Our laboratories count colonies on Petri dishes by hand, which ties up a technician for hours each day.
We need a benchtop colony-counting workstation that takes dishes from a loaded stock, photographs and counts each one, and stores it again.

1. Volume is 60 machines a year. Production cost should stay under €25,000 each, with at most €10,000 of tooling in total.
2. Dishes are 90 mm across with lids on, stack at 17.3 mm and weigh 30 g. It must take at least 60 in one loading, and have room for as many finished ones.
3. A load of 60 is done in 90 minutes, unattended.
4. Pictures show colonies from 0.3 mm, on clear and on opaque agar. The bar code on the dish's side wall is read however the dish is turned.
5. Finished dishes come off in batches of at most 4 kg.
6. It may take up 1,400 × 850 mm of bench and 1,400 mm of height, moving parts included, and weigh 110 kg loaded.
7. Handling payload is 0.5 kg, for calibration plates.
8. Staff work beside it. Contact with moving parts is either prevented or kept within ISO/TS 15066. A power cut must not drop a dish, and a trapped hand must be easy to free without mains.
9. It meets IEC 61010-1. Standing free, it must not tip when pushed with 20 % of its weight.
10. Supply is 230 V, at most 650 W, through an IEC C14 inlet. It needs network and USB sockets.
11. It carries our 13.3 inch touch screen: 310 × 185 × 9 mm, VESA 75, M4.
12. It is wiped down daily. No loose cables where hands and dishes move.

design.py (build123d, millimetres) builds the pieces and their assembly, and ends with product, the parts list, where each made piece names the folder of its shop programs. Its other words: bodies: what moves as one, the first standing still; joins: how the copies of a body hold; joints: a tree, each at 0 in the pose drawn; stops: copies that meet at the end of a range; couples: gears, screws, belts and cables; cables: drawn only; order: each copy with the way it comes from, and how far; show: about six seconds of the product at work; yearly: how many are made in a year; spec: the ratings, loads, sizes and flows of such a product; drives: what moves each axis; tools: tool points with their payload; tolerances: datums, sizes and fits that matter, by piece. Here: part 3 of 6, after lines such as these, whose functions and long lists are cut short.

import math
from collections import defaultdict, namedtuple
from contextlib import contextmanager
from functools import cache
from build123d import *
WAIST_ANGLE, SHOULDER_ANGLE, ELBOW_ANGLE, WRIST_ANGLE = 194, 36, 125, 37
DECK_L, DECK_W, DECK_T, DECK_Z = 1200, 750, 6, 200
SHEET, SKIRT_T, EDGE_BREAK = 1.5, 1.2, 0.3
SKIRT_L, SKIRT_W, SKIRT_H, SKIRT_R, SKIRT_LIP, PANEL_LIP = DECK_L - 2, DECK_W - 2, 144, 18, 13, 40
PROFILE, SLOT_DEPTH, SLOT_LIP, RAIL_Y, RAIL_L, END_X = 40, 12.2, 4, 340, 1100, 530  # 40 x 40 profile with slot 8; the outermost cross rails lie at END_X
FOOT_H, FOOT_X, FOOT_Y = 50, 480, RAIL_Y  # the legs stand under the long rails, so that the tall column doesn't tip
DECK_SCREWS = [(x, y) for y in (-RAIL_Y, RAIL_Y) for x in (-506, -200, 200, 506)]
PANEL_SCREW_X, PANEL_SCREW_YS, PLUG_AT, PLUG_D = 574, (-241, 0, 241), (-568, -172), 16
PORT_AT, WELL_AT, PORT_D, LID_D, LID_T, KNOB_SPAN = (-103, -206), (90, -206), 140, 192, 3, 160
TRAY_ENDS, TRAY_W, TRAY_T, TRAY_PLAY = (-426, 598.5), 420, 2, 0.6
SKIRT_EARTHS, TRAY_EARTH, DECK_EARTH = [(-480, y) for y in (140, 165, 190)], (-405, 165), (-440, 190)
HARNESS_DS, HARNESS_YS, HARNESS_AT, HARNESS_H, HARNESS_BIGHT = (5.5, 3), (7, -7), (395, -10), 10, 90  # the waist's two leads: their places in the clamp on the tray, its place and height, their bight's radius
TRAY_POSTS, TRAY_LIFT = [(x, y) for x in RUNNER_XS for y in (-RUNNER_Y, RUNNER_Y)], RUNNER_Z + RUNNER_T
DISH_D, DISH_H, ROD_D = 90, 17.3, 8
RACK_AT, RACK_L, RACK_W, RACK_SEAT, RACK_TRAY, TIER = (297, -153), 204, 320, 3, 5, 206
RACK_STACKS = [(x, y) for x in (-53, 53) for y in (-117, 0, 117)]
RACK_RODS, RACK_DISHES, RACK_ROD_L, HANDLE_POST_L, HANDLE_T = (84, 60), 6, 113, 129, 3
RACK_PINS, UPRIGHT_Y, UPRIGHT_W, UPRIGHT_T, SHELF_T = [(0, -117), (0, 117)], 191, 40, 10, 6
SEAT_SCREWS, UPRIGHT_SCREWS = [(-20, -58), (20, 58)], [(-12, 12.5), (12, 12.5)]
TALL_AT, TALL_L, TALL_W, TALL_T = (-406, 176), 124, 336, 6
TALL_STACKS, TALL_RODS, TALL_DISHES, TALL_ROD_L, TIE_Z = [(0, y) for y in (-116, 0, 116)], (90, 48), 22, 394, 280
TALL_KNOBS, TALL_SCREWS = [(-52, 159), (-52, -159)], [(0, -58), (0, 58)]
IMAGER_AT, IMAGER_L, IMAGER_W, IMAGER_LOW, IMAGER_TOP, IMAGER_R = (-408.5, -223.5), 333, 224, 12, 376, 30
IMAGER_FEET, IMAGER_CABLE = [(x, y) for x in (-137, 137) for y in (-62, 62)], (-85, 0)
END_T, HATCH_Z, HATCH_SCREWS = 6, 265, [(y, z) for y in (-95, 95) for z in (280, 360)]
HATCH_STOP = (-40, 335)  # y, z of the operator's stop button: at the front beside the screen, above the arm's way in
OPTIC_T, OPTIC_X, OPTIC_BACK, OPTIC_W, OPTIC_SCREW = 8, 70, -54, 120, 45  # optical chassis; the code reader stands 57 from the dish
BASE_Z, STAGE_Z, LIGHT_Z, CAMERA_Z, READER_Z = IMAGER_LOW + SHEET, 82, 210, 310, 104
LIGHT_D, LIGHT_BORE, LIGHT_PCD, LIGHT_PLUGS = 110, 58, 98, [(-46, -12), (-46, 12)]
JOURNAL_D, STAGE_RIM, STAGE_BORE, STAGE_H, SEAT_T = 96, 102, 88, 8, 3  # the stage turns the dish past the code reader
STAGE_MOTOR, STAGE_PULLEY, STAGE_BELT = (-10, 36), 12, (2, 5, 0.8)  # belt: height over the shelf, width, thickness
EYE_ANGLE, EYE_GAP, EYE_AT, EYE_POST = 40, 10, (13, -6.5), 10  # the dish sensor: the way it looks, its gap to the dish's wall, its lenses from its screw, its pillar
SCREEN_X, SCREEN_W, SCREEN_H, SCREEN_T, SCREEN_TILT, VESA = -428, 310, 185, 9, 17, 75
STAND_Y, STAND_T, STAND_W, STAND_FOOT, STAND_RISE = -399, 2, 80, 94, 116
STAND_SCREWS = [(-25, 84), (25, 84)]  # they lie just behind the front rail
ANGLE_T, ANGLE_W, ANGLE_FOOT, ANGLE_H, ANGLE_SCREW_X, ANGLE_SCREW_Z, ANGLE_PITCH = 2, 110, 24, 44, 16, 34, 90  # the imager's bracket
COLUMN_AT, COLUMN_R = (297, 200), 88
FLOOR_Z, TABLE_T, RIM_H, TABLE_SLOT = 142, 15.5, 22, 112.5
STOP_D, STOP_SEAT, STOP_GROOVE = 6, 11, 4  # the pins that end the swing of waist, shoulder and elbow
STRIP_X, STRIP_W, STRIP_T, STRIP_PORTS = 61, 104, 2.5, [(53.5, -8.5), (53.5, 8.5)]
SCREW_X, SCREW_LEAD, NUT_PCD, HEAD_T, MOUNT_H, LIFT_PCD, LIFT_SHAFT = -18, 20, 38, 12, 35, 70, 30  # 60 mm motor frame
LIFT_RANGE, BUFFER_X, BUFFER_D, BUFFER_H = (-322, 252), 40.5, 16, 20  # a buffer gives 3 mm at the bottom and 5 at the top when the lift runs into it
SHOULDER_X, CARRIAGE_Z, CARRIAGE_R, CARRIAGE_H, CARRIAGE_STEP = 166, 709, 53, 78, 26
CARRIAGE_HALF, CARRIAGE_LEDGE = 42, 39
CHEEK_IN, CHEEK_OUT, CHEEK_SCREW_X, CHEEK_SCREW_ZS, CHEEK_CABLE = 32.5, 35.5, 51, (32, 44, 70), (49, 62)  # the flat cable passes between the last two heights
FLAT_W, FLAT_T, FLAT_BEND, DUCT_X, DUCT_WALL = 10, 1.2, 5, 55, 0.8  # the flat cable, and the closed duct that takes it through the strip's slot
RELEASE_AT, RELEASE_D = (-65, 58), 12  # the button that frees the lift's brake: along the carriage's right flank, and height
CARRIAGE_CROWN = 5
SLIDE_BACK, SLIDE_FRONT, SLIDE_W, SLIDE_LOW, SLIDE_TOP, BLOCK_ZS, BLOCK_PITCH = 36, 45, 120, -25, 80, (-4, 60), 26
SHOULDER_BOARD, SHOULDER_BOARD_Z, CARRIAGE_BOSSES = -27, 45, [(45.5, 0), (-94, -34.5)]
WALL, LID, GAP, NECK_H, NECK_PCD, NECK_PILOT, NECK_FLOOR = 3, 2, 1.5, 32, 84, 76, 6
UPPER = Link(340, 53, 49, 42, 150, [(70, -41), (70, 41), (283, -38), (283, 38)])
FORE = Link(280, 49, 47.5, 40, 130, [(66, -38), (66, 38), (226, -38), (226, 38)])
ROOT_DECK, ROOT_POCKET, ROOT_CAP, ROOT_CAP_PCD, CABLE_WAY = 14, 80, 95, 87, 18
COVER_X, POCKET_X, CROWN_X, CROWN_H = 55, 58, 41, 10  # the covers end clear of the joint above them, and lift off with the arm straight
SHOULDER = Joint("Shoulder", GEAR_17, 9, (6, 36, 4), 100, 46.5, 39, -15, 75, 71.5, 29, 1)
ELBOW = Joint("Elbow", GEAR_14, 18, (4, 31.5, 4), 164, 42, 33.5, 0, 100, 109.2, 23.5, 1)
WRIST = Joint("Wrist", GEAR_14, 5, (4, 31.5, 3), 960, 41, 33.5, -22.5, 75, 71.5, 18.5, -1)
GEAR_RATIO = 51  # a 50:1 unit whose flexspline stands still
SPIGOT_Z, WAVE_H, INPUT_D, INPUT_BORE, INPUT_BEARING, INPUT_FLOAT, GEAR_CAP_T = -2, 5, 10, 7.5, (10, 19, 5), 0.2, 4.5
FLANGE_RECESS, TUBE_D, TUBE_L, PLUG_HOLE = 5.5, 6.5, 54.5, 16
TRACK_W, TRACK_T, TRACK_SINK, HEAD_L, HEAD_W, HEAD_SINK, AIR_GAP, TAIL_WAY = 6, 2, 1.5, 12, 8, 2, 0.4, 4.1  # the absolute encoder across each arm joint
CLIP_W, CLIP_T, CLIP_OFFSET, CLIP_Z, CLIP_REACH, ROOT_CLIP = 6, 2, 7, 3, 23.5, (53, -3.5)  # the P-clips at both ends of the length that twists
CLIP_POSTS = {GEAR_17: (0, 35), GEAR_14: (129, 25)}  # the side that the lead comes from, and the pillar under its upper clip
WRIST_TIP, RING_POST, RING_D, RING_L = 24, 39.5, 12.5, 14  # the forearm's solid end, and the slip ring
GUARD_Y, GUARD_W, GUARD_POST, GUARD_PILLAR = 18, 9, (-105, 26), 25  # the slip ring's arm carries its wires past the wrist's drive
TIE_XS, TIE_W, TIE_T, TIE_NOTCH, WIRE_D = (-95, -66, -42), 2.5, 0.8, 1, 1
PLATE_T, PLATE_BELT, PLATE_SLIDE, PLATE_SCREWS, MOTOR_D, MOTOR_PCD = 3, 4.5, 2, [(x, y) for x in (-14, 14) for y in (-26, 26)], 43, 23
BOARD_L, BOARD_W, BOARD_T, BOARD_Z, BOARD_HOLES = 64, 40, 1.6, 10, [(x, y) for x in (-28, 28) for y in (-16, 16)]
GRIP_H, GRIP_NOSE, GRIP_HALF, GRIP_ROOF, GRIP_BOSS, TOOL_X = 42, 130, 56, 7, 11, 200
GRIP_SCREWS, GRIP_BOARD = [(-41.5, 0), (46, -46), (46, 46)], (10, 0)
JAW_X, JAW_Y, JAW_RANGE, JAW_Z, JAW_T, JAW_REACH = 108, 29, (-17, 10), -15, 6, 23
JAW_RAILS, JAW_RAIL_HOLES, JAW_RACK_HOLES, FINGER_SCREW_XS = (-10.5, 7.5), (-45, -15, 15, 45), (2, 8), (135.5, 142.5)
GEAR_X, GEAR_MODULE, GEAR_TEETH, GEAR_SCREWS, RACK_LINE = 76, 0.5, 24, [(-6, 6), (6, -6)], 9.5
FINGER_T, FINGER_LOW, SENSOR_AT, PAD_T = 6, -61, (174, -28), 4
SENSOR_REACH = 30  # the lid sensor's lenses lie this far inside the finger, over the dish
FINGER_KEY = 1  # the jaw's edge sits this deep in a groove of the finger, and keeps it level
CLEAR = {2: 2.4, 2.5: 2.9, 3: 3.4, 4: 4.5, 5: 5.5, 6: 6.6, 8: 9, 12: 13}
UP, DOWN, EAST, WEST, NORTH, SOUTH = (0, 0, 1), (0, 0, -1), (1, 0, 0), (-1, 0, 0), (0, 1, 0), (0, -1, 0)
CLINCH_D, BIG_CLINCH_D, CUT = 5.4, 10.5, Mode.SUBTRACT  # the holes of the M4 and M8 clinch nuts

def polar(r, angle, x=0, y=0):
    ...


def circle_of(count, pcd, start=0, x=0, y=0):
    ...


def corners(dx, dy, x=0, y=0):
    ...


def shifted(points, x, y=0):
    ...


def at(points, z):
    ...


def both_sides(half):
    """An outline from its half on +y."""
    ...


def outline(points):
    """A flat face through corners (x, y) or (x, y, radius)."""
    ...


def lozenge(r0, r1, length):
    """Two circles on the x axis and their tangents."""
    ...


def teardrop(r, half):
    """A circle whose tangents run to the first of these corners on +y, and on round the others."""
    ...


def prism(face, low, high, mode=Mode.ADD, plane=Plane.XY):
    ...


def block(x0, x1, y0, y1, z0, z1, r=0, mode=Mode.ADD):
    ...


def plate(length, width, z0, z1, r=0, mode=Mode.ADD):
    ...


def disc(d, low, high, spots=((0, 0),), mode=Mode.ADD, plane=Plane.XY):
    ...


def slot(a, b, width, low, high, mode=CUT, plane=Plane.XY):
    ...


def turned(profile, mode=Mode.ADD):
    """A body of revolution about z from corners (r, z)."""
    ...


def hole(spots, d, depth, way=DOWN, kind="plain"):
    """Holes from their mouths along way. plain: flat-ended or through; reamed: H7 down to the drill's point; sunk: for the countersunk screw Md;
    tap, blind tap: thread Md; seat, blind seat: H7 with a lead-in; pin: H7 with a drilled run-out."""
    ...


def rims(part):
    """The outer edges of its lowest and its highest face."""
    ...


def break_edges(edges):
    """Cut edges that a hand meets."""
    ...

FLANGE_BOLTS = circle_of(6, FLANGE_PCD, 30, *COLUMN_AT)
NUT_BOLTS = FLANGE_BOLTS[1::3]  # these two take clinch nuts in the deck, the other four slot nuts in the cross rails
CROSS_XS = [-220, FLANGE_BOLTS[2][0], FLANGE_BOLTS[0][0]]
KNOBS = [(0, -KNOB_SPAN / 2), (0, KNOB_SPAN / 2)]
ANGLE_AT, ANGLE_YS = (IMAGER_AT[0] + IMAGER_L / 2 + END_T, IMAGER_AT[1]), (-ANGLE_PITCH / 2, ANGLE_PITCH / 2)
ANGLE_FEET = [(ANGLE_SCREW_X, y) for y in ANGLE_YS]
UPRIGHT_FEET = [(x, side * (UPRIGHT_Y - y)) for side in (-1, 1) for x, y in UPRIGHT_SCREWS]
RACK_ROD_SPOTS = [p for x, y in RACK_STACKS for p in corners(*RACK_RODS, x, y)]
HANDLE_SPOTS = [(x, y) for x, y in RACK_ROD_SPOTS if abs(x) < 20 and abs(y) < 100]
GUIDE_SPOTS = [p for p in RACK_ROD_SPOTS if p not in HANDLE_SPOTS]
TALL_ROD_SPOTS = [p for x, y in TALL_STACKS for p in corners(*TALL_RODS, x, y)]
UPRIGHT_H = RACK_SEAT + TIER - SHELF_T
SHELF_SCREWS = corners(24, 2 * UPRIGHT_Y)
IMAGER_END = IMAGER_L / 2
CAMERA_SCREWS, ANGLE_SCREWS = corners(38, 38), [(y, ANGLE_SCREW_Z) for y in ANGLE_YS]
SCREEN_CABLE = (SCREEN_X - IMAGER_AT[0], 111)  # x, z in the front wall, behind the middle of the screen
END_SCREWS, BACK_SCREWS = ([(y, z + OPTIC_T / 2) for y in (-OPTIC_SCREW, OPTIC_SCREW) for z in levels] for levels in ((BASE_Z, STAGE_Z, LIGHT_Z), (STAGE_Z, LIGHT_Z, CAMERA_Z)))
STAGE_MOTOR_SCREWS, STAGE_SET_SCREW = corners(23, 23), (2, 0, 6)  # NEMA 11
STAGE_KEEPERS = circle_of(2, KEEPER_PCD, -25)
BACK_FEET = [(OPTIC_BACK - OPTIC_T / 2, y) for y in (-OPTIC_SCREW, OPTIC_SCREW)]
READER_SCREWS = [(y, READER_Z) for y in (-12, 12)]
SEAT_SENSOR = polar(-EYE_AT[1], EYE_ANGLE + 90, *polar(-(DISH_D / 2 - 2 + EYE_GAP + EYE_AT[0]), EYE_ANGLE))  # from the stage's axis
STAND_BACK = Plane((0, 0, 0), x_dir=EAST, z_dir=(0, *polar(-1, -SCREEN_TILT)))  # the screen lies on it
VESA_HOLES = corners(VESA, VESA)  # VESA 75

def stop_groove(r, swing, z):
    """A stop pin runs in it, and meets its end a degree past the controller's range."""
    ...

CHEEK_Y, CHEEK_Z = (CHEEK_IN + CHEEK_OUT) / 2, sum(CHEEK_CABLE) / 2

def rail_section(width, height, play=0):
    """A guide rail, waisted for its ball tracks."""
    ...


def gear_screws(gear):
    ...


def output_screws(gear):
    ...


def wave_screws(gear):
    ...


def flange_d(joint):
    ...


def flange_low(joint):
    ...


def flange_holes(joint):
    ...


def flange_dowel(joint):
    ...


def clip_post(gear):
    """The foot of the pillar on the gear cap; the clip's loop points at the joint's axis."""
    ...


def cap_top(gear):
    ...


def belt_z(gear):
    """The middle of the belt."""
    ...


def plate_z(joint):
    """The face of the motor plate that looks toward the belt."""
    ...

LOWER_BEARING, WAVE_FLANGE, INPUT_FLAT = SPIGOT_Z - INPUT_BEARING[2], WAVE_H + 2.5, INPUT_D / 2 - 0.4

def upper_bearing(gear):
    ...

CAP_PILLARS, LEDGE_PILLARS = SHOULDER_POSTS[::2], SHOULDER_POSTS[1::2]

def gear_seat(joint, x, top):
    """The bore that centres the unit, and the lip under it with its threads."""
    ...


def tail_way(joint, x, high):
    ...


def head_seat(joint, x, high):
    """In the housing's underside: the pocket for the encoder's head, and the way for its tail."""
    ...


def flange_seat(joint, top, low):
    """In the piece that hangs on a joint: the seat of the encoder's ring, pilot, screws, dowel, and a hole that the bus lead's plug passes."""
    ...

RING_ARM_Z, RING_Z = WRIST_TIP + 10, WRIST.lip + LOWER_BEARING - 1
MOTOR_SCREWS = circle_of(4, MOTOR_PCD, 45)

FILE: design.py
@cache
def make_motor_plate():
    """The motor stands on top of it. It slides on its four slots to tension the belt."""
    with BuildPart() as part:
        plate(44, 62, 0, PLATE_T, 6)
        disc(12.2, 0, PLATE_T, mode=CUT)
        for x, y in PLATE_SCREWS:
            slot((x - PLATE_SLIDE, y), (x + PLATE_SLIDE, y), CLEAR[3], 0, PLATE_T)
        hole(at(MOTOR_SCREWS, 0), 3, PLATE_T, UP, "sunk")
    return part.part


@cache
def make_driver_board():
    with BuildPart() as part:
        plate(BOARD_L, BOARD_W, 0, BOARD_T, 2)
        hole(at(BOARD_HOLES, BOARD_T), 3.2, BOARD_T)
    return part.part


@cache
def make_slip_ring():
    """The capsule, which turns with the gripper; it hangs under z = 0."""
    with BuildPart() as part:
        disc(RING_D, -RING_L, 0)
        hole([(0, 0, 0)], TUBE_D - 1, RING_L - 2)
    return part.part


@cache
def make_slip_ring_core():
    with BuildPart() as part:
        disc(TUBE_D - 1.05, 2.05 - RING_L, 5)
    return part.part


@cache
def make_slip_ring_arm():
    """It holds the slip ring's core, roofs the input pulley, and carries the wires, tied down, past the motor's pulley to the board."""
    (x, y), near, far = GUARD_POST, GUARD_Y - GUARD_W / 2, GUARD_Y + GUARD_W / 2
    with BuildPart() as part:
        prism(lozenge(far, 3.6, RING_POST), 0, SHEET)
        prism(outline([(0, 0), (0, far), (x + 4, far, 1), (x + 4, y + 4, 3), (x - 4, y + 4, 3), (x - 4, near, 3), (-far - near, near, 10), (1 - far, 0)]), 0, SHEET)
        for tie in TIE_XS:
            for edge in (near, far):
                block(tie - TIE_W / 2 - 0.5, tie + TIE_W / 2 + 0.5, edge - TIE_NOTCH, edge + TIE_NOTCH, 0, SHEET, 0.4, CUT)
        hole([(0, 0, SHEET)], TUBE_D + 0.1, SHEET)
        hole(at([(RING_POST, 0), GUARD_POST], SHEET), CLEAR[3], SHEET)
    return part.part


@cache
def make_cable_tie():
    """Drawn tight round the arm's notches and the wires that lie side by side on it."""
    half, top = GUARD_W / 2 - TIE_NOTCH + 0.1, SHEET + WIRE_D
    with BuildPart() as part:
        block(-TIE_W / 2, TIE_W / 2, -half - TIE_T, half + TIE_T + 0.3, -TIE_T, top + TIE_T)
        block(-2.2, 2.2, half + TIE_T + 0.3, half + 5, -TIE_T, top + TIE_T, 0.5)
        plate(TIE_W, 2 * half, 0, top, mode=CUT)
    return part.part


# ======== Carriage and links

CHEEK_END, CARRIAGE_BACK = SLIDE_FRONT - SHOULDER_X, STRIP_X + 3 - SHOULDER_X
CABLE_WINDOW = CARRIAGE_BACK + WALL
FLANK_END = (-88, CARRIAGE_HALF)
FLANK_ANGLE = math.degrees(math.acos(CARRIAGE_R / math.hypot(*FLANK_END)) - math.atan2(*FLANK_END[::-1]))  # the way that the right flank looks
RELEASE_SEAT = Plane((*polar(RELEASE_AT[0], FLANK_ANGLE + 90, *polar(CARRIAGE_R, FLANK_ANGLE)), RELEASE_AT[1]), z_dir=(*polar(1, FLANK_ANGLE), 0))


def carriage_outline():
    return teardrop(CARRIAGE_R, [FLANK_END, (CARRIAGE_BACK, CARRIAGE_HALF)])


def carriage_room(wall):
    return teardrop(CARRIAGE_R - wall, [(FLANK_END[0] + wall * math.tan(math.radians(-90 - FLANK_ANGLE) / 2), CARRIAGE_HALF - wall), (CARRIAGE_BACK + wall - 1, CARRIAGE_HALF - wall, 9 - wall)])


@cache
def make_carriage():
    top, ledge = CARRIAGE_H - LID, CARRIAGE_LEDGE
    with BuildPart() as part:
        prism(carriage_outline(), CARRIAGE_STEP, top)
        disc(2 * CARRIAGE_R, 0, CARRIAGE_STEP)
        for y0, y1 in ((-CHEEK_OUT, -CHEEK_IN), (CHEEK_IN, CHEEK_OUT)):
            block(CHEEK_END, CARRIAGE_BACK, y0, y1, CARRIAGE_STEP, top)
        prism(carriage_room(WALL), ledge, top, CUT)
        prism(Rot(0, 0, 180) * lozenge(21, 13, SHOULDER.span + PLATE_SLIDE), CARRIAGE_STEP + WALL, ledge, CUT)  # the belt runs here
        block(CHEEK_END, CARRIAGE_BACK, CHEEK_IN, CHEEK_OUT, *CHEEK_CABLE, mode=CUT)
        slot((CHEEK_Y, CHEEK_CABLE[0] + 2.25), (CHEEK_Y, CHEEK_CABLE[1] - 2.25), 4.5, CARRIAGE_BACK, CABLE_WINDOW, plane=Plane.YZ)
        stop_groove(SHOULDER.stop_r, SHOULDER.swing, 0)
        gear_seat(SHOULDER, 0, ledge)
        head_seat(SHOULDER, 0, ledge)
        hole([RELEASE_SEAT.origin], RELEASE_D + 0.2, WALL + 1, tuple(-RELEASE_SEAT.z_dir))
        hole(at(shifted(PLATE_SCREWS, -SHOULDER.span), ledge), 3, 8, kind="blind tap")
        hole(at(LEDGE_PILLARS, ledge), 3, 6, kind="blind tap")
        for (x, y), z in zip(CARRIAGE_BOSSES, (0, CARRIAGE_STEP)):
            hole([(x, y, z)], CLEAR[3], ledge - z, UP)
            hole([(x, y, z)], 6.5, ledge - 4 - z, UP)
        for side in (-1, 1):
            hole([(CHEEK_SCREW_X - SHOULDER_X, side * CHEEK_OUT, z) for z in CHEEK_SCREW_ZS], CLEAR[5], CHEEK_OUT - CHEEK_IN, (0, -side, 0))
    return part.part


@cache
def make_cable_duct():
    """It fills the cheek's notch flush, so that the slot's edges can't reach the cable."""
    start, half, passage = DUCT_X - SHOULDER_X, (CHEEK_CABLE[1] - CHEEK_CABLE[0]) / 2, FLAT_W / 2 + 0.3
    with BuildPart() as part:
        block(start, CARRIAGE_BACK, CHEEK_IN, CHEEK_OUT, 0.2 - half, half - 0.2)
        block(start, CARRIAGE_BACK, CHEEK_IN + DUCT_WALL, CHEEK_OUT - DUCT_WALL, -passage, passage, mode=CUT)
    return part.part


@cache
def make_release_button():
    r = RELEASE_D / 2
    with BuildPart() as part:
        turned([(0, -16), (r - 1, -16), (r - 1, -10), (r, -10), (r, 0), (r + 1.5, 0), (r + 1.5, 1), (r + 0.5, 2), (r - 1.5, 2), (r - 1.5, 1.5), (0, 1.5)])
    return part.part


def cover_bosses(spots, low, high):
    """Posts with a seat for a heat-set insert at their lower ends."""
    disc(8, low, high, spots)
    hole(at(spots, low), 4, 7, UP)


@cache
def make_carriage_cover():
    low = CARRIAGE_H - LID
    with BuildPart() as part:
        prism(carriage_outline(), low, CARRIAGE_H)
        fillet(part.faces().sort_by(Axis.Z)[-1].edges(), 1.5)
        add(crown((CARRIAGE_BACK + 2, CARRIAGE_HALF - 3, CARRIAGE_CROWN), (10, CARRIAGE_R - 5, 0), CARRIAGE_H, 20))
        add(crown((-86, 27, CARRIAGE_CROWN - 0.8), (-10, 27, 0.8), low, 4), mode=CUT)
        prism(carriage_room(WALL + 0.3), low - 3, low)
        prism(carriage_room(WALL + 1.8), low - 3, low, CUT)
        cover_bosses(CARRIAGE_BOSSES, CARRIAGE_LEDGE, low)
    return part.part


def link_room(link, wall, start, end=None):
    """The pocket of a link, from x = start to end or to its tip."""
    with BuildSketch() as shape:
        add(lozenge(link.root - wall, link.tip - wall, link.length))
        split(bisect_by=Plane.YZ.offset(start))
        if end:
            split(bisect_by=Plane.YZ.offset(end), keep=Keep.BOTTOM)
        fillet(shape.vertices() if end else shape.vertices().group_by(Axis.X)[0], 9 - wall)
    return shape.sketch


def link_tray(link, joint, next_joint, plate_seat):
    """A link with the seat for the flange that it hangs on, and the pocket for the next joint's motor and board."""
    top, deck = link.height, link.height - ROOT_DECK
    boards, posts = shifted(BOARD_HOLES, link.board), shifted(PLATE_SCREWS, link.length - next_joint.span)
    prism(lozenge(link.root, link.tip, link.length), 0, top)
    block(COVER_X, 2 * link.length, -link.length, link.length, top - LID, top, mode=CUT)
    prism(link_room(link, WALL, POCKET_X), WALL, top, CUT)
    slot((0, 0), (COVER_X, 0), CABLE_WAY, 0, deck)  # cable way
    disc(ROOT_POCKET, 0, deck, mode=CUT)
    disc(8, WALL, plate_seat, posts)
    disc(8, WALL, BOARD_Z, boards)
    flange_seat(joint, top, deck)
    hole([(-joint.stop_r, 0, top)], STOP_D, STOP_SEAT, kind="pin")
    hole(at(posts, plate_seat), 3, 8, kind="blind tap")
    hole(at(boards, BOARD_Z), 3, 5.5, kind="blind tap")
    hole(at(circle_of(3, ROOT_CAP_PCD, 60), 0), 3, 6.5, UP, "blind tap")
    hole(at([ROOT_CLIP], deck), 3, 6, UP, "blind tap")
    hole(at(link.bosses, 0), 3, WALL, UP, "sunk")


@cache
def make_upper_link():
    with BuildPart() as part:
        link_tray(UPPER, SHOULDER, ELBOW, plate_z(ELBOW) - NECK_H)
        break_edges(rims(part))
        with BuildSketch(Plane.XY.offset(WALL)):  # a thicker floor over the neck
            add(lozenge(UPPER.root, UPPER.tip, UPPER.length))
            add(link_room(UPPER, WALL, POCKET_X, UPPER.length - 45), mode=CUT)
            split(bisect_by=Plane.YZ.offset(UPPER.length - 55))
        extrude(amount=NECK_FLOOR - WALL)
        hole([(UPPER.length, 0, NECK_FLOOR)], NECK_PILOT, NECK_FLOOR, kind="seat")
        hole(at(circle_of(4, NECK_PCD, 45, UPPER.length), NECK_FLOOR), CLEAR[4], NECK_FLOOR)
        tail_way(ELBOW, UPPER.length, NECK_FLOOR)
        hole(at(CARRIAGE_BOSSES[:1], UPPER.height), 4, ROOT_DECK, kind="tap")  # plugged; with the shoulder straight, a key reaches the carriage cover's screw through it
    return part.part


@cache
def make_forearm():
    with BuildPart() as part:
        link_tray(FORE, ELBOW, WRIST, plate_z(WRIST) - PLATE_T)
        break_edges(rims(part))
        with BuildSketch(Plane.XY.offset(WALL)):  # a solid end round the wrist's unit
            with BuildSketch(mode=Mode.PRIVATE) as pocket:
                add(lozenge(FORE.root - WALL, FORE.tip - WALL, FORE.length))
                split(bisect_by=Plane.YZ.offset(FORE.length - 20), keep=Keep.BOTTOM)
                with Locations((FORE.length, 0)):
                    Circle(WRIST.gear.outside / 2 + WALL, mode=CUT)
                fillet(pocket.vertices().group_by(Axis.X)[-1], 4.2)
            add(lozenge(FORE.root, FORE.tip, FORE.length))
            add(pocket.sketch, mode=CUT)
            split(bisect_by=Plane.YZ.offset(FORE.length - 45))
        extrude(amount=WRIST_TIP - WALL)
        gear_seat(WRIST, FORE.length, WRIST_TIP)
        head_seat(WRIST, FORE.length, WRIST_TIP)
        guard_boss = shifted([GUARD_POST], FORE.length)
        disc(8, WALL, RING_ARM_Z - GUARD_PILLAR, guard_boss)
        hole([(FORE.length + RING_POST, 0, WRIST_TIP)], 3, 6, kind="blind tap")
        hole(at(guard_boss, RING_ARM_Z - GUARD_PILLAR), 3, 5, kind="blind tap")
    return part.part


def link_lid(link):
    low = link.height - LID
    with BuildPart() as part:
        prism(lozenge(link.root, link.tip, link.length), low, link.height)
        fillet(part.faces().sort_by(Axis.Z)[-1].edges(), 1.5)
        block(-link.length, COVER_X + 0.3, -link.length, link.length, low, link.height, mode=CUT)
        prism(link_room(link, WALL + 0.3, POCKET_X + 0.3), low - 2.5, low)
        prism(link_room(link, WALL + 1.8, POCKET_X + 1.8), low - 2.5, low, CUT)
    return part.part


def crown(start, end, base, bevel):
    """A ridge with bevelled sides and a sloping top; start and end are (x, half width, height)."""
    with BuildPart() as ridge:
        loft([Plane.YZ.offset(x) * outline([(-w, base), (w, base), (w - bevel, base + CROWN_H), (bevel - w, base + CROWN_H)]) for x, w, _ in (start, end)], ruled=True)
        prism(outline([(start[0], base - 1), (end[0], base - 1), (end[0], base + end[2]), (start[0], base + start[2])]), -start[1], start[1], Mode.INTERSECT, Plane.XZ)
    return ridge.part

@cache
def make_upper_cover():
    top = UPPER.height
    with BuildPart() as part:
        add(link_lid(UPPER))
        add(crown((CROWN_X, UPPER.root - 2.2, CROWN_H), (UPPER.length, UPPER.tip - 1.8, 0), top, 13))
        disc(2 * (CARRIAGE_R + GAP), top, top + 2 * CROWN_H, mode=CUT)
        add(crown((80, 34, CROWN_H - 1.6), (270, 32, 2.4), top - LID, 4), mode=CUT)
        cover_bosses(UPPER.bosses, WALL, top - LID)
    return part.part


@cache
def make_forearm_cover():
    with BuildPart() as part:
        add(link_lid(FORE))
        cover_bosses(FORE.bosses, WALL, FORE.height - LID)
    return part.part


@cache
def make_root_cap():
    with BuildPart() as part:
        prism(lozenge(ROOT_CAP / 2, CABLE_WAY / 2 + 4, COVER_X), -SHEET, 0)
        hole(at(circle_of(3, ROOT_CAP_PCD, 60), 0), CLEAR[3], SHEET)
    return part.part


def neck_profile():
    r, pilot, bore, lip, top = UPPER.tip, NECK_PILOT / 2 - 0.01, ELBOW.gear.outside / 2, flange_d(ELBOW) / 2 + 1, NECK_H + NECK_FLOOR
    return [(lip, 0), (r - 0.5, 0), (r, 0.5), (r, NECK_H), (pilot, NECK_H), (pilot, top - 0.5), (pilot - 0.5, top), (bore + 0.5, top), (bore, top - 0.5), (bore, ELBOW.lip), (lip, ELBOW.lip)]


@cache
def make_elbow_neck():
    with BuildPart() as part:
        turned(neck_profile())
        stop_groove(ELBOW.stop_r, ELBOW.swing, 0)
        head_seat(ELBOW, 0, NECK_H)
        hole(at(circle_of(4, NECK_PCD, 45), NECK_H), 4, 10, kind="blind tap")
        hole(at(gear_screws(ELBOW.gear), ELBOW.lip), 3, 7, kind="blind tap")
    return part.part


# ======== Gripper

JAW_NECK = (-5, 9)
JAW_SLOT = (JAW_Y + JAW_RANGE[0] + JAW_NECK[0], JAW_Y + JAW_RANGE[1] + JAW_NECK[1])  # its ends stop the jaw
JAW_BLOCK_SCREWS, RACK_Z, GEAR_R = corners(12, 8), JAW_Z - JAW_T, GEAR_MODULE * GEAR_TEETH / 2
JAW_SCREWS = [p for x in JAW_RAILS for p in shifted(JAW_BLOCK_SCREWS, x)]


def gripper_outline():
    return teardrop(FORE.tip, [(85, GRIP_HALF, 60), (GRIP_NOSE, GRIP_HALF, 6)])


@cache
def make_gripper_body():
    low, inner = LID - GRIP_H, GRIP_HALF - WALL
    room = [(-36, 24, 6), (-8, 45, 30), (36, 47, 5), (40, 40, 3), (52, 40, 3), (56, 50.5, 5), (85, inner, 30), (GRIP_NOSE - WALL, inner, 4.5)]
    with BuildPart() as part:
        prism(gripper_outline(), low, 0)
        prism(outline(both_sides(room)), low, -GRIP_ROOF, CUT)
        block(40, 62, -36, 36, -GRIP_ROOF, -WALL, 6, CUT)
        disc(flange_d(WRIST) + 4, -GRIP_BOSS, -GRIP_ROOF)
        for y0, y1 in (JAW_SLOT, (-JAW_SLOT[1], -JAW_SLOT[0])):
            block(GRIP_NOSE - 10, GRIP_NOSE, y0, y1, low, JAW_Z + 0.5, mode=CUT)
        flange_seat(WRIST, 0, -GRIP_BOSS)
        hole(at([(JAW_X + x, y) for x in JAW_RAILS for y in JAW_RAIL_HOLES] + shifted(GEAR_SCREWS, GEAR_X), -GRIP_ROOF), 2, 4.6, UP, "blind tap")
        hole(at(GRIP_SCREWS, low), 3, 7, UP, "blind tap")
    return part.part


@cache
def make_gripper_cover():
    top, posts = LID - GRIP_H, shifted(BOARD_HOLES, *GRIP_BOARD)
    with BuildPart() as part:
        prism(gripper_outline(), -GRIP_H, top)
        fillet(part.faces().sort_by(Axis.Z)[0].edges(), 1.5)
        for y0, y1 in (JAW_SLOT, (-JAW_SLOT[1], -JAW_SLOT[0])):
            block(GRIP_NOSE - 2.5, GRIP_NOSE, y0 + 0.3, y1 - 0.3, top, RACK_Z - 3)
        disc(8, top, top + 6, posts)
        hole(at(posts, top + 6), 4, 6)
        hole(at(GRIP_SCREWS, top), CLEAR[3], LID)
    return part.part


JAW_GUIDE = Plane((0, 0, 0), x_dir=DOWN, z_dir=NORTH)


@cache
def make_jaw_rail():
    spots = [(0, y, -4.8) for y in JAW_RAIL_HOLES]
    with BuildPart() as part:
        prism(rail_section(7, 4.8), -50.5, 50.5, plane=JAW_GUIDE)
        hole(spots, CLEAR[2], 4.8, UP)
        hole(spots, 4.2, 2.3, UP)
    return part.part


@cache
def make_jaw_block():
    with BuildPart() as part:
        plate(17, 22.5, JAW_Z + GRIP_ROOF, -1.5)
        prism(rail_section(7, 4.8, 0.02), -12, 12, CUT, JAW_GUIDE)
        hole(at(JAW_BLOCK_SCREWS, JAW_Z + GRIP_ROOF), 2, 3, UP)
    return part.part


@cache
def make_jaw():
    """One plate for both sides: it is turned over for the right one."""
    h, racks, nose, edge = JAW_T / 2, GEAR_X - JAW_X, GRIP_NOSE - JAW_X + 2, JAW_REACH + FINGER_KEY
    with BuildPart() as part:
        prism(outline([(racks - 14, -1, 1), (-20, -1, 2), (-20, -9, 1), (17, -9, 1), (17, JAW_NECK[0], 2), (nose + 14, JAW_NECK[0], 2), (nose + 14, edge), (nose, edge),
                       (nose, JAW_NECK[1], 2), (17, JAW_NECK[1], 2), (15, 11, 1), (racks - 14, 11, 1)]), -h, h)
        hole(at(JAW_SCREWS, h), CLEAR[2], JAW_T)
        hole([(racks + x, y, h) for x in (-RACK_LINE, RACK_LINE) for y in JAW_RACK_HOLES], 2, JAW_T, kind="tap")
        hole([(x - JAW_X, edge, 0) for x in FINGER_SCREW_XS], 3, 9, SOUTH, "blind tap")
    return part.part


RACK_ENDS, RACK_GAPS, RACK_BACK, RACK_H = (-JAW_Y - 11, 14.9), range(-14, 10), 12.5, 5.5


def rack_blank():
    """About the pinion's axis; the pad that the jaw bears on is z = 0."""
    with BuildPart() as part:
        block(GEAR_R - GEAR_MODULE, RACK_BACK, *RACK_ENDS, -RACK_H, -0.5)
        block(GEAR_R - GEAR_MODULE, RACK_BACK, RACK_ENDS[0], 1 - JAW_Y, -0.5, 0)
        hole([(RACK_LINE, -JAW_Y - y, 0) for y in JAW_RACK_HOLES], CLEAR[2], RACK_H)
    return part.part


@cache
def make_jaw_rack():
    m, lean = GEAR_MODULE, math.tan(math.radians(20))
    half = math.pi * m / 4 + 0.015
    gap = outline(both_sides([(GEAR_R - m, half + m * lean), (GEAR_R + 1.25 * m, half - 1.25 * m * lean)]))
    with BuildPart() as part:
        add(rack_blank())
        extrude([Pos(0, k * math.pi * m, -RACK_H) * gap for k in RACK_GAPS], amount=RACK_H, dir=UP, mode=CUT)
    return part.part


GEAR_FACE, GEAR_SCREW_Z = 6, -8.5
GEAR_PROFILE = [(1.5, -11), (4.2, -11), (4.5, -10.7), (4.5, -GEAR_FACE), (GEAR_R + GEAR_MODULE, -GEAR_FACE), (GEAR_R + GEAR_MODULE, 0), (1.5, 0)]


@cache
def make_jaw_pinion():
    m, pressure = GEAR_MODULE, math.radians(20)
    base, involute = GEAR_R * math.cos(pressure), lambda a: math.tan(a) - a
    half = lambda r: math.degrees((math.pi * m / 4 - 0.015) / GEAR_R + involute(pressure) - involute(math.acos(min(base / r, 1))))
    radii = (GEAR_R - 1.25 * m, base, GEAR_R, GEAR_R + m / 2, GEAR_R + m)
    flanks = [(r, -half(r)) for r in radii] + [(r, half(r)) for r in radii[::-1]]
    with BuildPart() as part:
        turned(GEAR_PROFILE)
        with BuildSketch(Plane.XY.offset(-GEAR_FACE)):
            Circle(2 * GEAR_R)
            add(outline([polar(r, a + 360 * k / GEAR_TEETH) for k in range(GEAR_TEETH) for r, a in flanks]), mode=CUT)
        extrude(amount=GEAR_FACE, mode=CUT)
        hole([(4.5, 0, GEAR_SCREW_Z)], 3, 4.5, WEST, "tap")
    return part.part


@cache
def make_gripper_motor():
    """Worm gearbox, motor and encoder; the gearbox lies under z = 0."""
    with BuildPart() as part:
        plate(18, 18, -12, 0, 2)
        disc(11.6, -34, -9, [(0, -6)], plane=Plane.YZ)
        block(-41, -34, -7, 7, -12, 0, 1)
        hole([(0, 0, -12)], 3.04, 10, UP)
        hole(at(GEAR_SCREWS, 0), CLEAR[2], 12)
    return part.part


@cache
def make_gripper_shaft():
    with BuildPart() as part:
        disc(3, -25, -2)
        block(1, 2, -2, 2, -25, -14, mode=CUT)
    return part.part


def finger_blank():
    x0, x1, tip, (sensor_x, sensor_z) = GRIP_NOSE + 2, GRIP_NOSE + 16, TOOL_X + 20, SENSOR_AT
    with BuildPart() as part:
        prism(outline([(x0, -1, 2), (x0, FINGER_LOW, 2), (tip, FINGER_LOW, 2), (tip, FINGER_LOW + 12, 4), (tip - 38, FINGER_LOW + 12, 4), (tip - 48, FINGER_LOW + 7, 4), (x1, FINGER_LOW + 7, 3),
                       (x1, sensor_z - 5, 3), (sensor_x + 10, sensor_z - 5, 2), (sensor_x + 10, sensor_z + 5, 2), (x1, sensor_z + 5, 3), (x1, -1, 2)]), -FINGER_T / 2, FINGER_T / 2, plane=Plane.XZ)
        hole([(x, FINGER_T / 2, JAW_Z - JAW_T / 2) for x in FINGER_SCREW_XS], CLEAR[3], FINGER_T, SOUTH)
        hole([(sensor_x, FINGER_T / 2, sensor_z)], CLEAR[3], FINGER_T, SOUTH)
    return part.part


@cache
def make_finger():
    """One piece for both sides: it is grooved on each face."""
    with BuildPart() as part:
        add(finger_blank())
        for y0, y1 in ((-FINGER_T, FINGER_KEY - FINGER_T / 2), (FINGER_T / 2 - FINGER_KEY, FINGER_T)):
            block(GRIP_NOSE, GRIP_NOSE + 18, y0, y1, JAW_Z - JAW_T - 0.02, JAW_Z + 0.02, mode=CUT)
    return part.part


@cache
def make_lid_sensor():
    """Its lug lies against the finger on y = 0, and its case under the prong, which keeps it level; it looks down on the lid of the dish between the pads."""
    with BuildPart() as part:
        block(-5, 5, 0, 8, -5, 4)
        block(-8, 8, -FINGER_T, SENSOR_REACH + 4, -9, -5, 1)
        disc(5, -10, -9, [(x, SENSOR_REACH) for x in (-4, 4)])  # lenses
        disc(5.5, -17, -9, [(-5, -FINGER_T / 2)])  # cable outlet
        disc(4, -14, -9, [(5.5, -FINGER_T / 2)])  # trimmer
        hole([(0, 0, 0)], 3, 8, NORTH)
    return part.part


@cache
def make_lead_channel():
    """It closes in the lid sensor's lead from the gripper's nose to the sensor. Its back lies on the finger's inner face, y = FINGER_T / 2, and the jaw is its roof."""
    start, end, mouth, face, top = GRIP_NOSE + 0.6, GRIP_NOSE + 17, SENSOR_AT[0] - 8.4, FINGER_T / 2, JAW_Z - JAW_T - 0.1
    with BuildPart() as part:
        block(start, end, face, 29, -44, top)
        block(end - 0.9, mouth, -face, 10, -44, -36.4)
        block(start + 1.4, end - 1.2, face + 1, 27.8, -42.8, top, mode=CUT)
        block(start - 1, start + 2, 24, 27.8, -24.4, top, mode=CUT)  # the lead comes in here
        block(end - 2, mouth + 1, face + 1, 8.8, -42.8, -37.6, mode=CUT)
        block(end + 0.3, mouth + 1, 1.2 - face, 8.8, -42.8, -37.6, mode=CUT)
    return part.part


@cache
def make_finger_pad():
    """Hollowed to the wall of the dish."""
    r = DISH_D / 2 - 2
    with BuildPart() as part:
        block(-18, 18, 0, PAD_T + 3.5, 0, 6)
        disc(2 * r, 0, 6, [(0, r + PAD_T)], CUT)
    return part.part


# ======== Where every copy sits, what it moves with, and the order of assembly

places, bodies, joins, order = defaultdict(list), defaultdict(list, frame=[]), [], []
benches = [order]
pieces = {}


def point(frame, spot):
    return [round(v, 3) for v in (frame * Pos(*spot)).position]


def heading(frame, way):
    return [round(v, 5) + 0.0 for v in (frame * Pos(*way)).position - frame.position]


def facing(frame, spots, way):
    """Places whose z axis points along way."""
    return [frame * Plane(spot, z_dir=way).location for spot in spots]


def spread(frame, spots, z=0):
    return [frame * Pos(x, y, z) for x, y in spots]


def copy_of(name, body, place):
    places[name].append(place)
    bodies[body].append(f"{name}-{len(places[name])}")
    return bodies[body][-1]


def step(names, way, travel):
    benches[-1].append({"put": names, "from": way, "travel": travel} if benches[-1] else {"put": names})


def fit(name, body, spots, way=UP, travel=80, join=None):
    """One step: copies of a piece come in from way, given in the piece's own axes; join is (kind, other copies)."""
    spots = spots if isinstance(spots, list) else [spots]
    names = [copy_of(name, body, spot) for spot in spots]
    step(names, heading(spots[0], way), travel)
    if join:
        joins.extend([a, b, join[0]] for a in names for b in join[1:])
    return names if len(names) > 1 else names[0]


def by_way_of(frame, *legs):
    """The last step takes these straight moves, from its place outward, in the axes of frame."""
    benches[-1][-1] = {"put": benches[-1][-1]["put"], "path": [heading(frame, leg) for leg in legs]}


def fit_unit(parts, place, way=UP, travel=80):
    """The fixed and the moving parts of one bought unit, each as (name, body)."""
    names = [copy_of(name, body, place) for name, body in parts]
    step(names, heading(place, way), travel)
    return names


def bearing(size, fixed, turning, place, way=UP, travel=80):
    return fit_unit([(f"Bearing {size} outer", fixed), (f"Bearing {size} inner", turning)], place, way, travel)


def screws(kind, d, length, body, frame, spots, way=UP):
    """Screws that bear at these spots, heads toward way."""
    name = f"{kind} screw M{d}x{length}"
    pieces[name] = {"bought": {"Cap": "ISO4762", "Button": "ISO7380", "Flat": "ISO10642", "Set": "ISO4026"}[kind] + f" M{d}x{length}"}
    return fit(name, body, facing(frame, spots, way), travel=length + 25)


def radial_screws(kind, length, r, angles, z):
    for angle in angles:
        screws(kind, 4, length, "column", COLUMN, [(*polar(r, angle), z)], (*polar(1, angle), 0))


def belt(name, body, place):
    benches[-1].append({"put": [copy_of(name, body, place)], "in_place": "wound"})
    return bodies[body][-1]


@contextmanager
def aside(name, frame=Location(), way=UP, travel=150):
    """A sub-assembly that is built on its own bench and then put in as one."""
    benches.append([])
    yield
    steps = benches.pop()
    benches[-1].append({"group": name, "steps": steps})
    benches[-1].append({"put": ["@" + name], "from": heading(frame, way), "travel": travel})


OVER = Rot(180, 0, 0)
WORLD, DECK, SKIRT = Location(), Pos(0, 0, DECK_Z), Pos(0, 0, FOOT_H)
RACK, TALL, IMAGER, PEDESTAL = (DECK * Pos(*spot) for spot in (RACK_AT, TALL_AT, IMAGER_AT, COLUMN_AT))
STAND = DECK * Pos(SCREEN_X, STAND_Y)
SCREEN = STAND * STAND_BACK.location * Pos(0, STAND_RISE)
WAIST = PEDESTAL * Rot(0, 0, WAIST_ANGLE)
COLUMN = WAIST * Pos(0, 0, FLOOR_Z)
LIFT_SCREW = COLUMN * Pos(SCREW_X, 0)
SLIDE = WAIST * Pos(0, 0, CARRIAGE_Z - DECK_Z)
CARRIAGE = SLIDE * Pos(SHOULDER_X, 0)
UPPER_AT = CARRIAGE * Rot(0, 0, SHOULDER_ANGLE) * Pos(0, 0, -GAP - UPPER.height)
NECK = UPPER_AT * Pos(UPPER.length, 0, -NECK_H)
FORE_AT = NECK * Rot(0, 0, ELBOW_ANGLE) * Pos(0, 0, -GAP - FORE.height)
WRIST_AT = FORE_AT * Pos(FORE.length, 0)
GRIPPER = WRIST_AT * Rot(0, 0, WRIST_ANGLE) * Pos(0, 0, -GAP)
PINION = GRIPPER * Pos(GEAR_X, 0)
HOUSINGS = {SHOULDER: CARRIAGE, ELBOW: NECK, WRIST: WRIST_AT}
MOTORS = {joint: frame * Pos(-joint.span, 0, plate_z(joint)) * Rot(90 - 90 * joint.hangs, 0, 0) for joint, frame in HOUSINGS.items()}
STAGE, STAGE_DRIVE = (IMAGER * Pos(x, y, STAGE_Z + z) for (x, y), z in (((OPTIC_X, 0), OPTIC_T), (STAGE_MOTOR, 0)))
EYE = STAGE * Pos(*SEAT_SENSOR, EYE_POST) * Rot(0, 0, EYE_ANGLE)
TRAY = SKIRT * Pos(0, 0, TRAY_LIFT)
HARNESS_CLAMP = TRAY * Pos(*HARNESS_AT, TRAY_T)
LEFT_END, RIGHT_END = SKIRT * Pos(-SKIRT_L / 2, 0), SKIRT * Pos(SKIRT_L / 2, 0)
couples = []


def earth(frame):
    """A lug on a screw of its own; the washer's teeth bite through to bare metal."""
    fit("Earth lock washer", "frame", frame)
    fit("Earth lug", "frame", frame * Pos(0, 0, 0.5))
    screws("Button", 4, 6, "frame", frame, [(0, 0, 1.3)])


def build_frame():
    rails = DECK * Pos(0, 0, -DECK_T - PROFILE / 2)
    across, ends = Rot(0, 0, 90), (-END_X, *CROSS_XS, END_X)
    fit("Long rail", "frame", rails * Pos(0, -RAIL_Y) * OVER)
    fit("Cross rail", "frame", [rails * Pos(x, 0) * across for x in ends], EAST)
    screws("Cap", 8, 45, "frame", rails, [(x, SLOT_DEPTH - PROFILE / 2 - RAIL_Y, 0) for x in ends], SOUTH)
    for row in ((3, 5), (0, 2)):
        fit("Slot nut M8", "frame", [DECK * Pos(*FLANGE_BOLTS[k], -DECK_T - SLOT_LIP) * across for k in row], EAST, 200)
    fit("Long rail", "frame", rails * Pos(0, RAIL_Y), NORTH)
    screws("Cap", 8, 45, "frame", rails, [(x, RAIL_Y + PROFILE / 2 - SLOT_DEPTH, 0) for x in ends], NORTH)
    for x in sorted({x for x, _ in DECK_SCREWS}, key=abs):
        fit("Slot nut M5", "frame", spread(DECK, [(x, -RAIL_Y), (x, RAIL_Y)], -DECK_T - SLOT_LIP), EAST if x > 0 else WEST, RAIL_L / 2 - abs(x) + 30)
    fit("Leg", "frame", spread(SKIRT, corners(2 * FOOT_X, 2 * FOOT_Y), SKIRT_T), DOWN)
    screws("Cap", 8, 45, "frame", DECK, at(corners(2 * FOOT_X, 2 * FOOT_Y), -DECK_T - SLOT_DEPTH))
    with aside("deck plate"):
        deck = fit("Deck plate", "frame", DECK)
        fit("Clinch nut M8", "frame", facing(DECK, at(NUT_BOLTS, -DECK_T), DOWN), travel=20, join=("press", deck))
    screws("Flat", 5, 16, "frame", DECK, at(DECK_SCREWS, 0))
    fit("Blanking plug", "frame", DECK * Pos(*PLUG_AT), travel=20, join=("snap", deck))
    earth(DECK * Pos(*DECK_EARTH, -DECK_T) * OVER)
    fit("Port lid", "frame", DECK * Pos(*PORT_AT))
    fit("Lid knob", "frame", spread(DECK * Pos(*PORT_AT), KNOBS, LID_T))


def load_dishes(frame, stacks, count, floor, travel):
    below = [floor] * len(stacks)
    for level in range(count):
        dishes = fit("Petri dish", "frame", spread(frame, stacks, level * DISH_H), travel=travel)
        joins.extend([a, b, "rests"] for a, b in zip(dishes, below))
        below = dishes


def pinned_seat(name, frame, thickness, screw):
    with aside(name.lower()):
        seat = fit(name, "frame", frame)
        fit("Tray pin", "frame", spread(frame, RACK_PINS, thickness))
        screws("Flat", 4, screw, "frame", frame, at(RACK_PINS, 0), DOWN)
    return seat


def build_tray(name, frame, seat):
    top = frame * Pos(0, 0, RACK_TRAY)
    with aside(name):
        tray = fit("Rack tray", "frame", frame, join=("rests", seat))
        fit("Guide rod", "frame", spread(top, GUIDE_SPOTS))
        fit("Handle post", "frame", spread(top, HANDLE_SPOTS))
        screws("Flat", 4, 12, "frame", frame, at(RACK_ROD_SPOTS, 0), DOWN)
        fit("Rack handle", "frame", top * Pos(0, 0, HANDLE_POST_L))
        screws("Button", 3, 8, "frame", top, at(HANDLE_SPOTS, HANDLE_POST_L + HANDLE_T))
        load_dishes(top, RACK_STACKS, RACK_DISHES, tray, 150)


def build_racks():
    seat = pinned_seat("Rack seat", RACK, RACK_SEAT, 10)
    screws("Flat", 4, 8, "frame", RACK, at(SEAT_SCREWS, RACK_SEAT))
    fit("Upright", "frame", [RACK * Rot(0, 0, turn) * Pos(0, -UPRIGHT_Y) for turn in (0, 180)])
    screws("Button", 4, 10, "frame", RACK, at(UPRIGHT_FEET, 5))
    build_tray("lower tray", RACK * Pos(0, 0, RACK_SEAT), seat)
    shelf = pinned_seat("Rack shelf", RACK * Pos(0, 0, UPRIGHT_H), SHELF_T, 12)
    screws("Flat", 5, 16, "frame", RACK, at(SHELF_SCREWS, UPRIGHT_H + SHELF_T))
    build_tray("upper tray", RACK * Pos(0, 0, RACK_SEAT + TIER), shelf)
    fit("Stack seat", "frame", TALL)
    screws("Flat", 4, 10, "frame", TALL, at(TALL_SCREWS, TALL_T - 2))
    top = TALL * Pos(0, 0, 2 * TALL_T)
    with aside("input stacks"):
        base = fit("Stack base", "frame", TALL * Pos(0, 0, TALL_T))
        fit("Tall rod", "frame", spread(top, TALL_ROD_SPOTS))
        screws("Flat", 4, 12, "frame", TALL, at(TALL_ROD_SPOTS, TALL_T), DOWN)
        side = -(TALL_RODS[0] + ROD_D) / 2
        fit("Tie bar", "frame", [top * Plane((side, y, TIE_Z), x_dir=NORTH, z_dir=WEST).location for _, y in TALL_STACKS])
        screws("Button", 3, 10, "frame", top, [(side - 3, y, TIE_Z) for x, y in TALL_ROD_SPOTS if x < 0], WEST)
    fit("Stack knob", "frame", spread(top, TALL_KNOBS), travel=TALL_ROD_L + 30)
    load_dishes(top, TALL_STACKS, TALL_DISHES, base, TALL_ROD_L + 20)


def light(name, frame):
    """A light board on three pillars, its lamps along the frame's z."""
    posts = circle_of(3, LIGHT_PCD)
    fit("Pillar M3x15", "frame", spread(frame, posts))
    fit(name, "frame", frame * Pos(0, 0, 15))
    screws("Button", 3, 6, "frame", frame, at(posts, 15 + BOARD_T))


def build_stage():
    fit("Stage shelf", "frame", IMAGER * Pos(0, 0, STAGE_Z))
    with aside("stage drive", way=DOWN, travel=60):
        fit_unit([("Stage motor", "frame"), ("Stage shaft", "stage rotor")], STAGE_DRIVE)
        pulley = fit("Stage pulley", "stage rotor", STAGE_DRIVE)
        screws("Set", 3, 5, "stage rotor", STAGE_DRIVE * Pos(5, 0), [STAGE_SET_SCREW], EAST)
    screws("Cap", 2.5, 8, "frame", STAGE_DRIVE, at(STAGE_MOTOR_SCREWS, OPTIC_T - 3))
    ring = fit("Stage ring", "stage", STAGE)
    fit("Washer M4", "frame", spread(STAGE, STAGE_KEEPERS))
    screws("Button", 4, 8, "frame", STAGE, at(STAGE_KEEPERS, 0.8))
    band = belt("Stage belt", "frame", STAGE * Pos(-OPTIC_X, 0))
    fit("Dish seat", "stage", STAGE * Pos(0, 0, STAGE_H - SEAT_T), join=("rests", ring))
    fit(f"Pillar M3x{EYE_POST}", "frame", EYE * Pos(0, 0, -EYE_POST))
    fit("Dish sensor", "frame", EYE)
    screws("Button", 3, 8, "frame", EYE, [(0, 0, 3)])
    couples.append({"follows": "stage rotor", "drive": "stage", "between": [pulley, ring], "belt": band})


def build_imager():
    with aside("screen"):
        fit("Screen stand", "frame", STAND)
        fit_unit([("Screen", "frame"), ("Screen glass", "frame")], SCREEN)
        screws("Button", 4, 6, "frame", SCREEN, at(VESA_HOLES, -STAND_T), DOWN)
    screws("Button", 4, 8, "frame", STAND, at(STAND_SCREWS, STAND_T))
    axis, back, end = IMAGER * Pos(OPTIC_X, 0), IMAGER * Pos(OPTIC_BACK, 0), IMAGER * Pos(IMAGER_END, 0)
    fit("Dowel 6x12", "frame", spread(IMAGER, IMAGER_FEET[2:], -DECK_T), join=("press", "Deck plate-1"))
    with aside("imager", travel=250):
        body = fit("Imager body", "frame", IMAGER)
        fit("Imager hood", "frame", IMAGER, WEST, 360, join=("weld", body))  # TIG, ground flush
        fit("Grommet", "frame", IMAGER * Pos(*IMAGER_CABLE, IMAGER_LOW), DOWN, 20, join=("snap", body))
        fit("Grommet", "frame", facing(IMAGER, [(SCREEN_CABLE[0], -IMAGER_W / 2, SCREEN_CABLE[1])], NORTH), DOWN, 20, join=("snap", body))
        with aside("optics", way=EAST, travel=360):
            fit("Optics base", "frame", IMAGER * Pos(0, 0, BASE_Z))
            light("Light board", axis * Pos(0, 0, BASE_Z + OPTIC_T))
            fit("Optics back", "frame", back)
            screws("Flat", 4, 16, "frame", IMAGER, at(BACK_FEET, BASE_Z), DOWN)
            fit("Code reader", "frame", back * Pos(0, 0, READER_Z), EAST, 200)
            screws("Cap", 3, 12, "frame", back, [(-OPTIC_T, y, z) for y, z in READER_SCREWS], WEST)
            with aside("stage", way=NORTH):
                build_stage()
            with aside("ring light", way=EAST):
                fit("Optics shelf", "frame", IMAGER * Pos(0, 0, LIGHT_Z))
                light("Ring light", axis * Pos(0, 0, LIGHT_Z) * OVER)
            top = axis * Pos(0, 0, CAMERA_Z + OPTIC_T)
            with aside("camera", way=EAST):
                fit("Camera shelf", "frame", IMAGER * Pos(0, 0, CAMERA_Z))
                fit("Camera", "frame", top)
                screws("Cap", 3, 10, "frame", top, at(CAMERA_SCREWS, 4))
                fit("Lens", "frame", top, DOWN)
            screws("Cap", 4, 16, "frame", back, [(-OPTIC_T, y, z) for y, z in BACK_SCREWS], WEST)
            fit("Imager end", "frame", end, EAST)
            screws("Flat", 4, 12, "frame", end, [(END_T, y, z) for y, z in END_SCREWS], EAST)
        fit("Imager foot", "frame", spread(IMAGER, IMAGER_FEET), DOWN)
        with aside("hatch", way=EAST, travel=80):
            fit("Imager hatch", "frame", end * Pos(END_T, 0))
            fit("Stop button", "frame", facing(end, [(2 * END_T, *HATCH_STOP)], EAST))
            fit("Panel nut", "frame", facing(end, [(END_T, *HATCH_STOP)], WEST))
        screws("Flat", 4, 12, "frame", end, [(2 * END_T, y, z) for y, z in HATCH_SCREWS], EAST)
    angle = DECK * Pos(*ANGLE_AT)
    fit("Imager bracket", "frame", angle, (0.8, 0, 0.6), 100)
    screws("Button", 4, 8, "frame", angle, at(ANGLE_FEET, ANGLE_T))
    screws("Button", 4, 8, "frame", angle, [(ANGLE_T, y, z) for y, z in ANGLE_SCREWS], EAST)


def size_name(joint):
    """Elbow and wrist share their parts."""
    return "Shoulder" if joint is SHOULDER else "Link"


def build_joint(joint, holder, fixed, moving, angle):
    """The unit is built up on the bench, with its flange, input shaft and cap, and lowered onto the lip of its housing."""
    gear, name, size = joint.gear, joint.name.lower(), size_name(joint)
    base, quick, unit = HOUSINGS[joint] * Pos(0, 0, joint.lip), f"{name} input", f"Gear {gear.size}"
    turning = base * Rot(0, 0, angle)
    fit(f"{size} read head", fixed, HOUSINGS[joint] * Rot(0, 0, joint.head_angle), DOWN, 30, join=("glue", holder))
    with aside(f"{name} gear"):
        output = copy_of(f"{unit} output", moving, turning)
        step([copy_of(f"{unit} outer", fixed, base), output], UP, 0)
        flange = fit(f"{joint.name} flange", moving, turning, DOWN)
        screws("Cap", 3, 8, moving, turning, at(output_screws(gear), SPIGOT_Z - 4), DOWN)
        fit("Dowel 3x10", moving, turning * Pos(*flange_dowel(joint), flange_low(joint) - 5), DOWN, join=("press", flange))
        with aside(f"{name} input shaft"):
            shaft = fit(f"{size} input", quick, base)
            generator = fit(f"{unit} generator", quick, base, DOWN)
            screws("Cap", 3, 6, quick, base, at(wave_screws(gear), WAVE_FLANGE))
            for body, z, way in ((moving, LOWER_BEARING, DOWN), (fixed, upper_bearing(gear), UP)):
                outer, inner = bearing("6800", body, quick, base * Pos(0, 0, z), way)
                joins.append([inner, shaft, "press"])
        fit(f"{size} gear cap", fixed, base, join=("glue", outer))  # retaining compound: the upper bearing locates the shaft, the lower one floats
        fit("Input pulley", quick, base * Pos(0, 0, belt_z(gear)))
        screws("Set", 3, 6, quick, base, [(INPUT_FLAT + 6, 0, belt_z(gear))], EAST)
        if joint is not WRIST:
            fit("Joint tube", moving, turning * Pos(0, 0, belt_z(gear) + 5 - TUBE_L), DOWN, join=("glue", flange))
    screws("Cap", 3, 30 if joint is SHOULDER else 25, fixed, base, at(gear_screws(gear), cap_top(gear)))
    couples.append({"follows": quick, "drive": name, "ratio": GEAR_RATIO, "between": [generator, output], "unit": True})


def build_drive(joint, fixed):
    """The motor goes in on its plate, which is slid back until the belt is tight."""
    motor, name, housing = MOTORS[joint], joint.name.lower(), HOUSINGS[joint]
    rotor, wheel = f"{name} rotor", f"Input pulley-{len(places['Input pulley'])}"
    with aside(f"{name} drive"):
        fit("Motor plate", fixed, motor)
        fit_unit([(f"{joint.name} motor", fixed), (f"{joint.name} rotor", rotor)], motor * Pos(0, 0, PLATE_T))
        screws("Flat", 3, 6, fixed, motor, at(MOTOR_SCREWS, 0), DOWN)
        pinion = fit("Motor pulley", rotor, motor * Pos(0, 0, -PLATE_BELT), DOWN)
        screws("Set", 3, 4, rotor, motor, [(5.5, 0, -PLATE_BELT)], EAST)
    band = belt(f"{joint.name} belt", fixed, housing * Pos(0, 0, joint.lip + belt_z(joint.gear)))
    screws("Cap", 3, 10, fixed, housing, at(shifted(PLATE_SCREWS, -joint.span), plate_z(joint) + PLATE_T * (joint.hangs > 0)))
    couples.append({"follows": rotor, "drive": f"{name} input", "between": [pinion, wheel], "belt": band})


def driver(body, frame):
    fit("Driver board", body, frame)
    screws("Button", 3, 6, body, frame, at(BOARD_HOLES, BOARD_T))


def encoder_track(joint, body, frame, top, holder):
    fit(f"{size_name(joint)} encoder track", body, frame * Pos(0, 0, top - TRACK_SINK), travel=20, join=("glue", holder))


def clip(body, frame):
    fit("Cable clip", body, frame, travel=50)
    screws("Button", 3, 6, body, frame, [(0, 0, CLIP_T)])


def clip_bus(joint, body):
    """On the bench the bus lead is threaded through the joint's tube, pinned, plugged into this link's board and clipped; its other plug hangs under the flange."""
    foot, length = HOUSINGS[joint] * Pos(0, 0, joint.lip) * clip_post(joint.gear), CLIP_POSTS[joint.gear][1]
    fit(f"Pillar M3x{length}", body, foot)
    clip(body, foot * Pos(0, 0, length))


def close_cover(name, body, frame, bosses, z):
    with aside(name.lower()):
        cover = fit(name, body, frame)
        fit("Insert M3", body, facing(frame, at(bosses, z), DOWN), join=("press", cover))  # knurled, and melted in


def hang(joint, body, frame, z):
    """The next link is screwed up against the joint's flange."""
    screws("Cap", joint.flange_screws[2], 12 if joint is WRIST else 16, body, frame, at(flange_holes(joint), z), DOWN)


def finish_link(link, joint, name, body, frame):
    fit("Dowel 6x16", body, frame * Pos(-joint.stop_r, 0, link.height - STOP_SEAT), join=("press", name + "-1"))
    encoder_track(joint, body, frame, link.height, name + "-1")
    driver(body, frame * Pos(link.board, 0, BOARD_Z))


def connect_link(link, joint, cover, body, frame, path=None):
    """The link is hung open. The bus lead comes through its root with its plug on, and is coiled, clipped and plugged in; then root cap and cover close the link."""
    hang(joint, body, frame, link.height - ROOT_DECK)
    clip(body, frame * Pos(*ROOT_CLIP, link.height - ROOT_DECK) * Rot(0, 180, 0))
    fit("Root cap", body, frame, DOWN)
    screws("Button", 3, 6, body, frame, at(circle_of(3, ROOT_CAP_PCD, 60), -SHEET), DOWN)
    close_cover(cover, body, frame, link.bosses, WALL)
    if path:
        by_way_of(frame, *path)
    screws("Flat", 3, 8, body, frame, at(link.bosses, 0), DOWN)


SHOULDER_DRIVER = CARRIAGE * Pos(SHOULDER_BOARD, 0, SHOULDER_BOARD_Z) * Rot(0, 0, -90)
RING_ARM = WRIST_AT * Pos(0, 0, RING_ARM_Z)
FLAT_CLAMP = SLIDE * Pos(BUFFER_X, SLIDE_W / 2, CHEEK_Z)
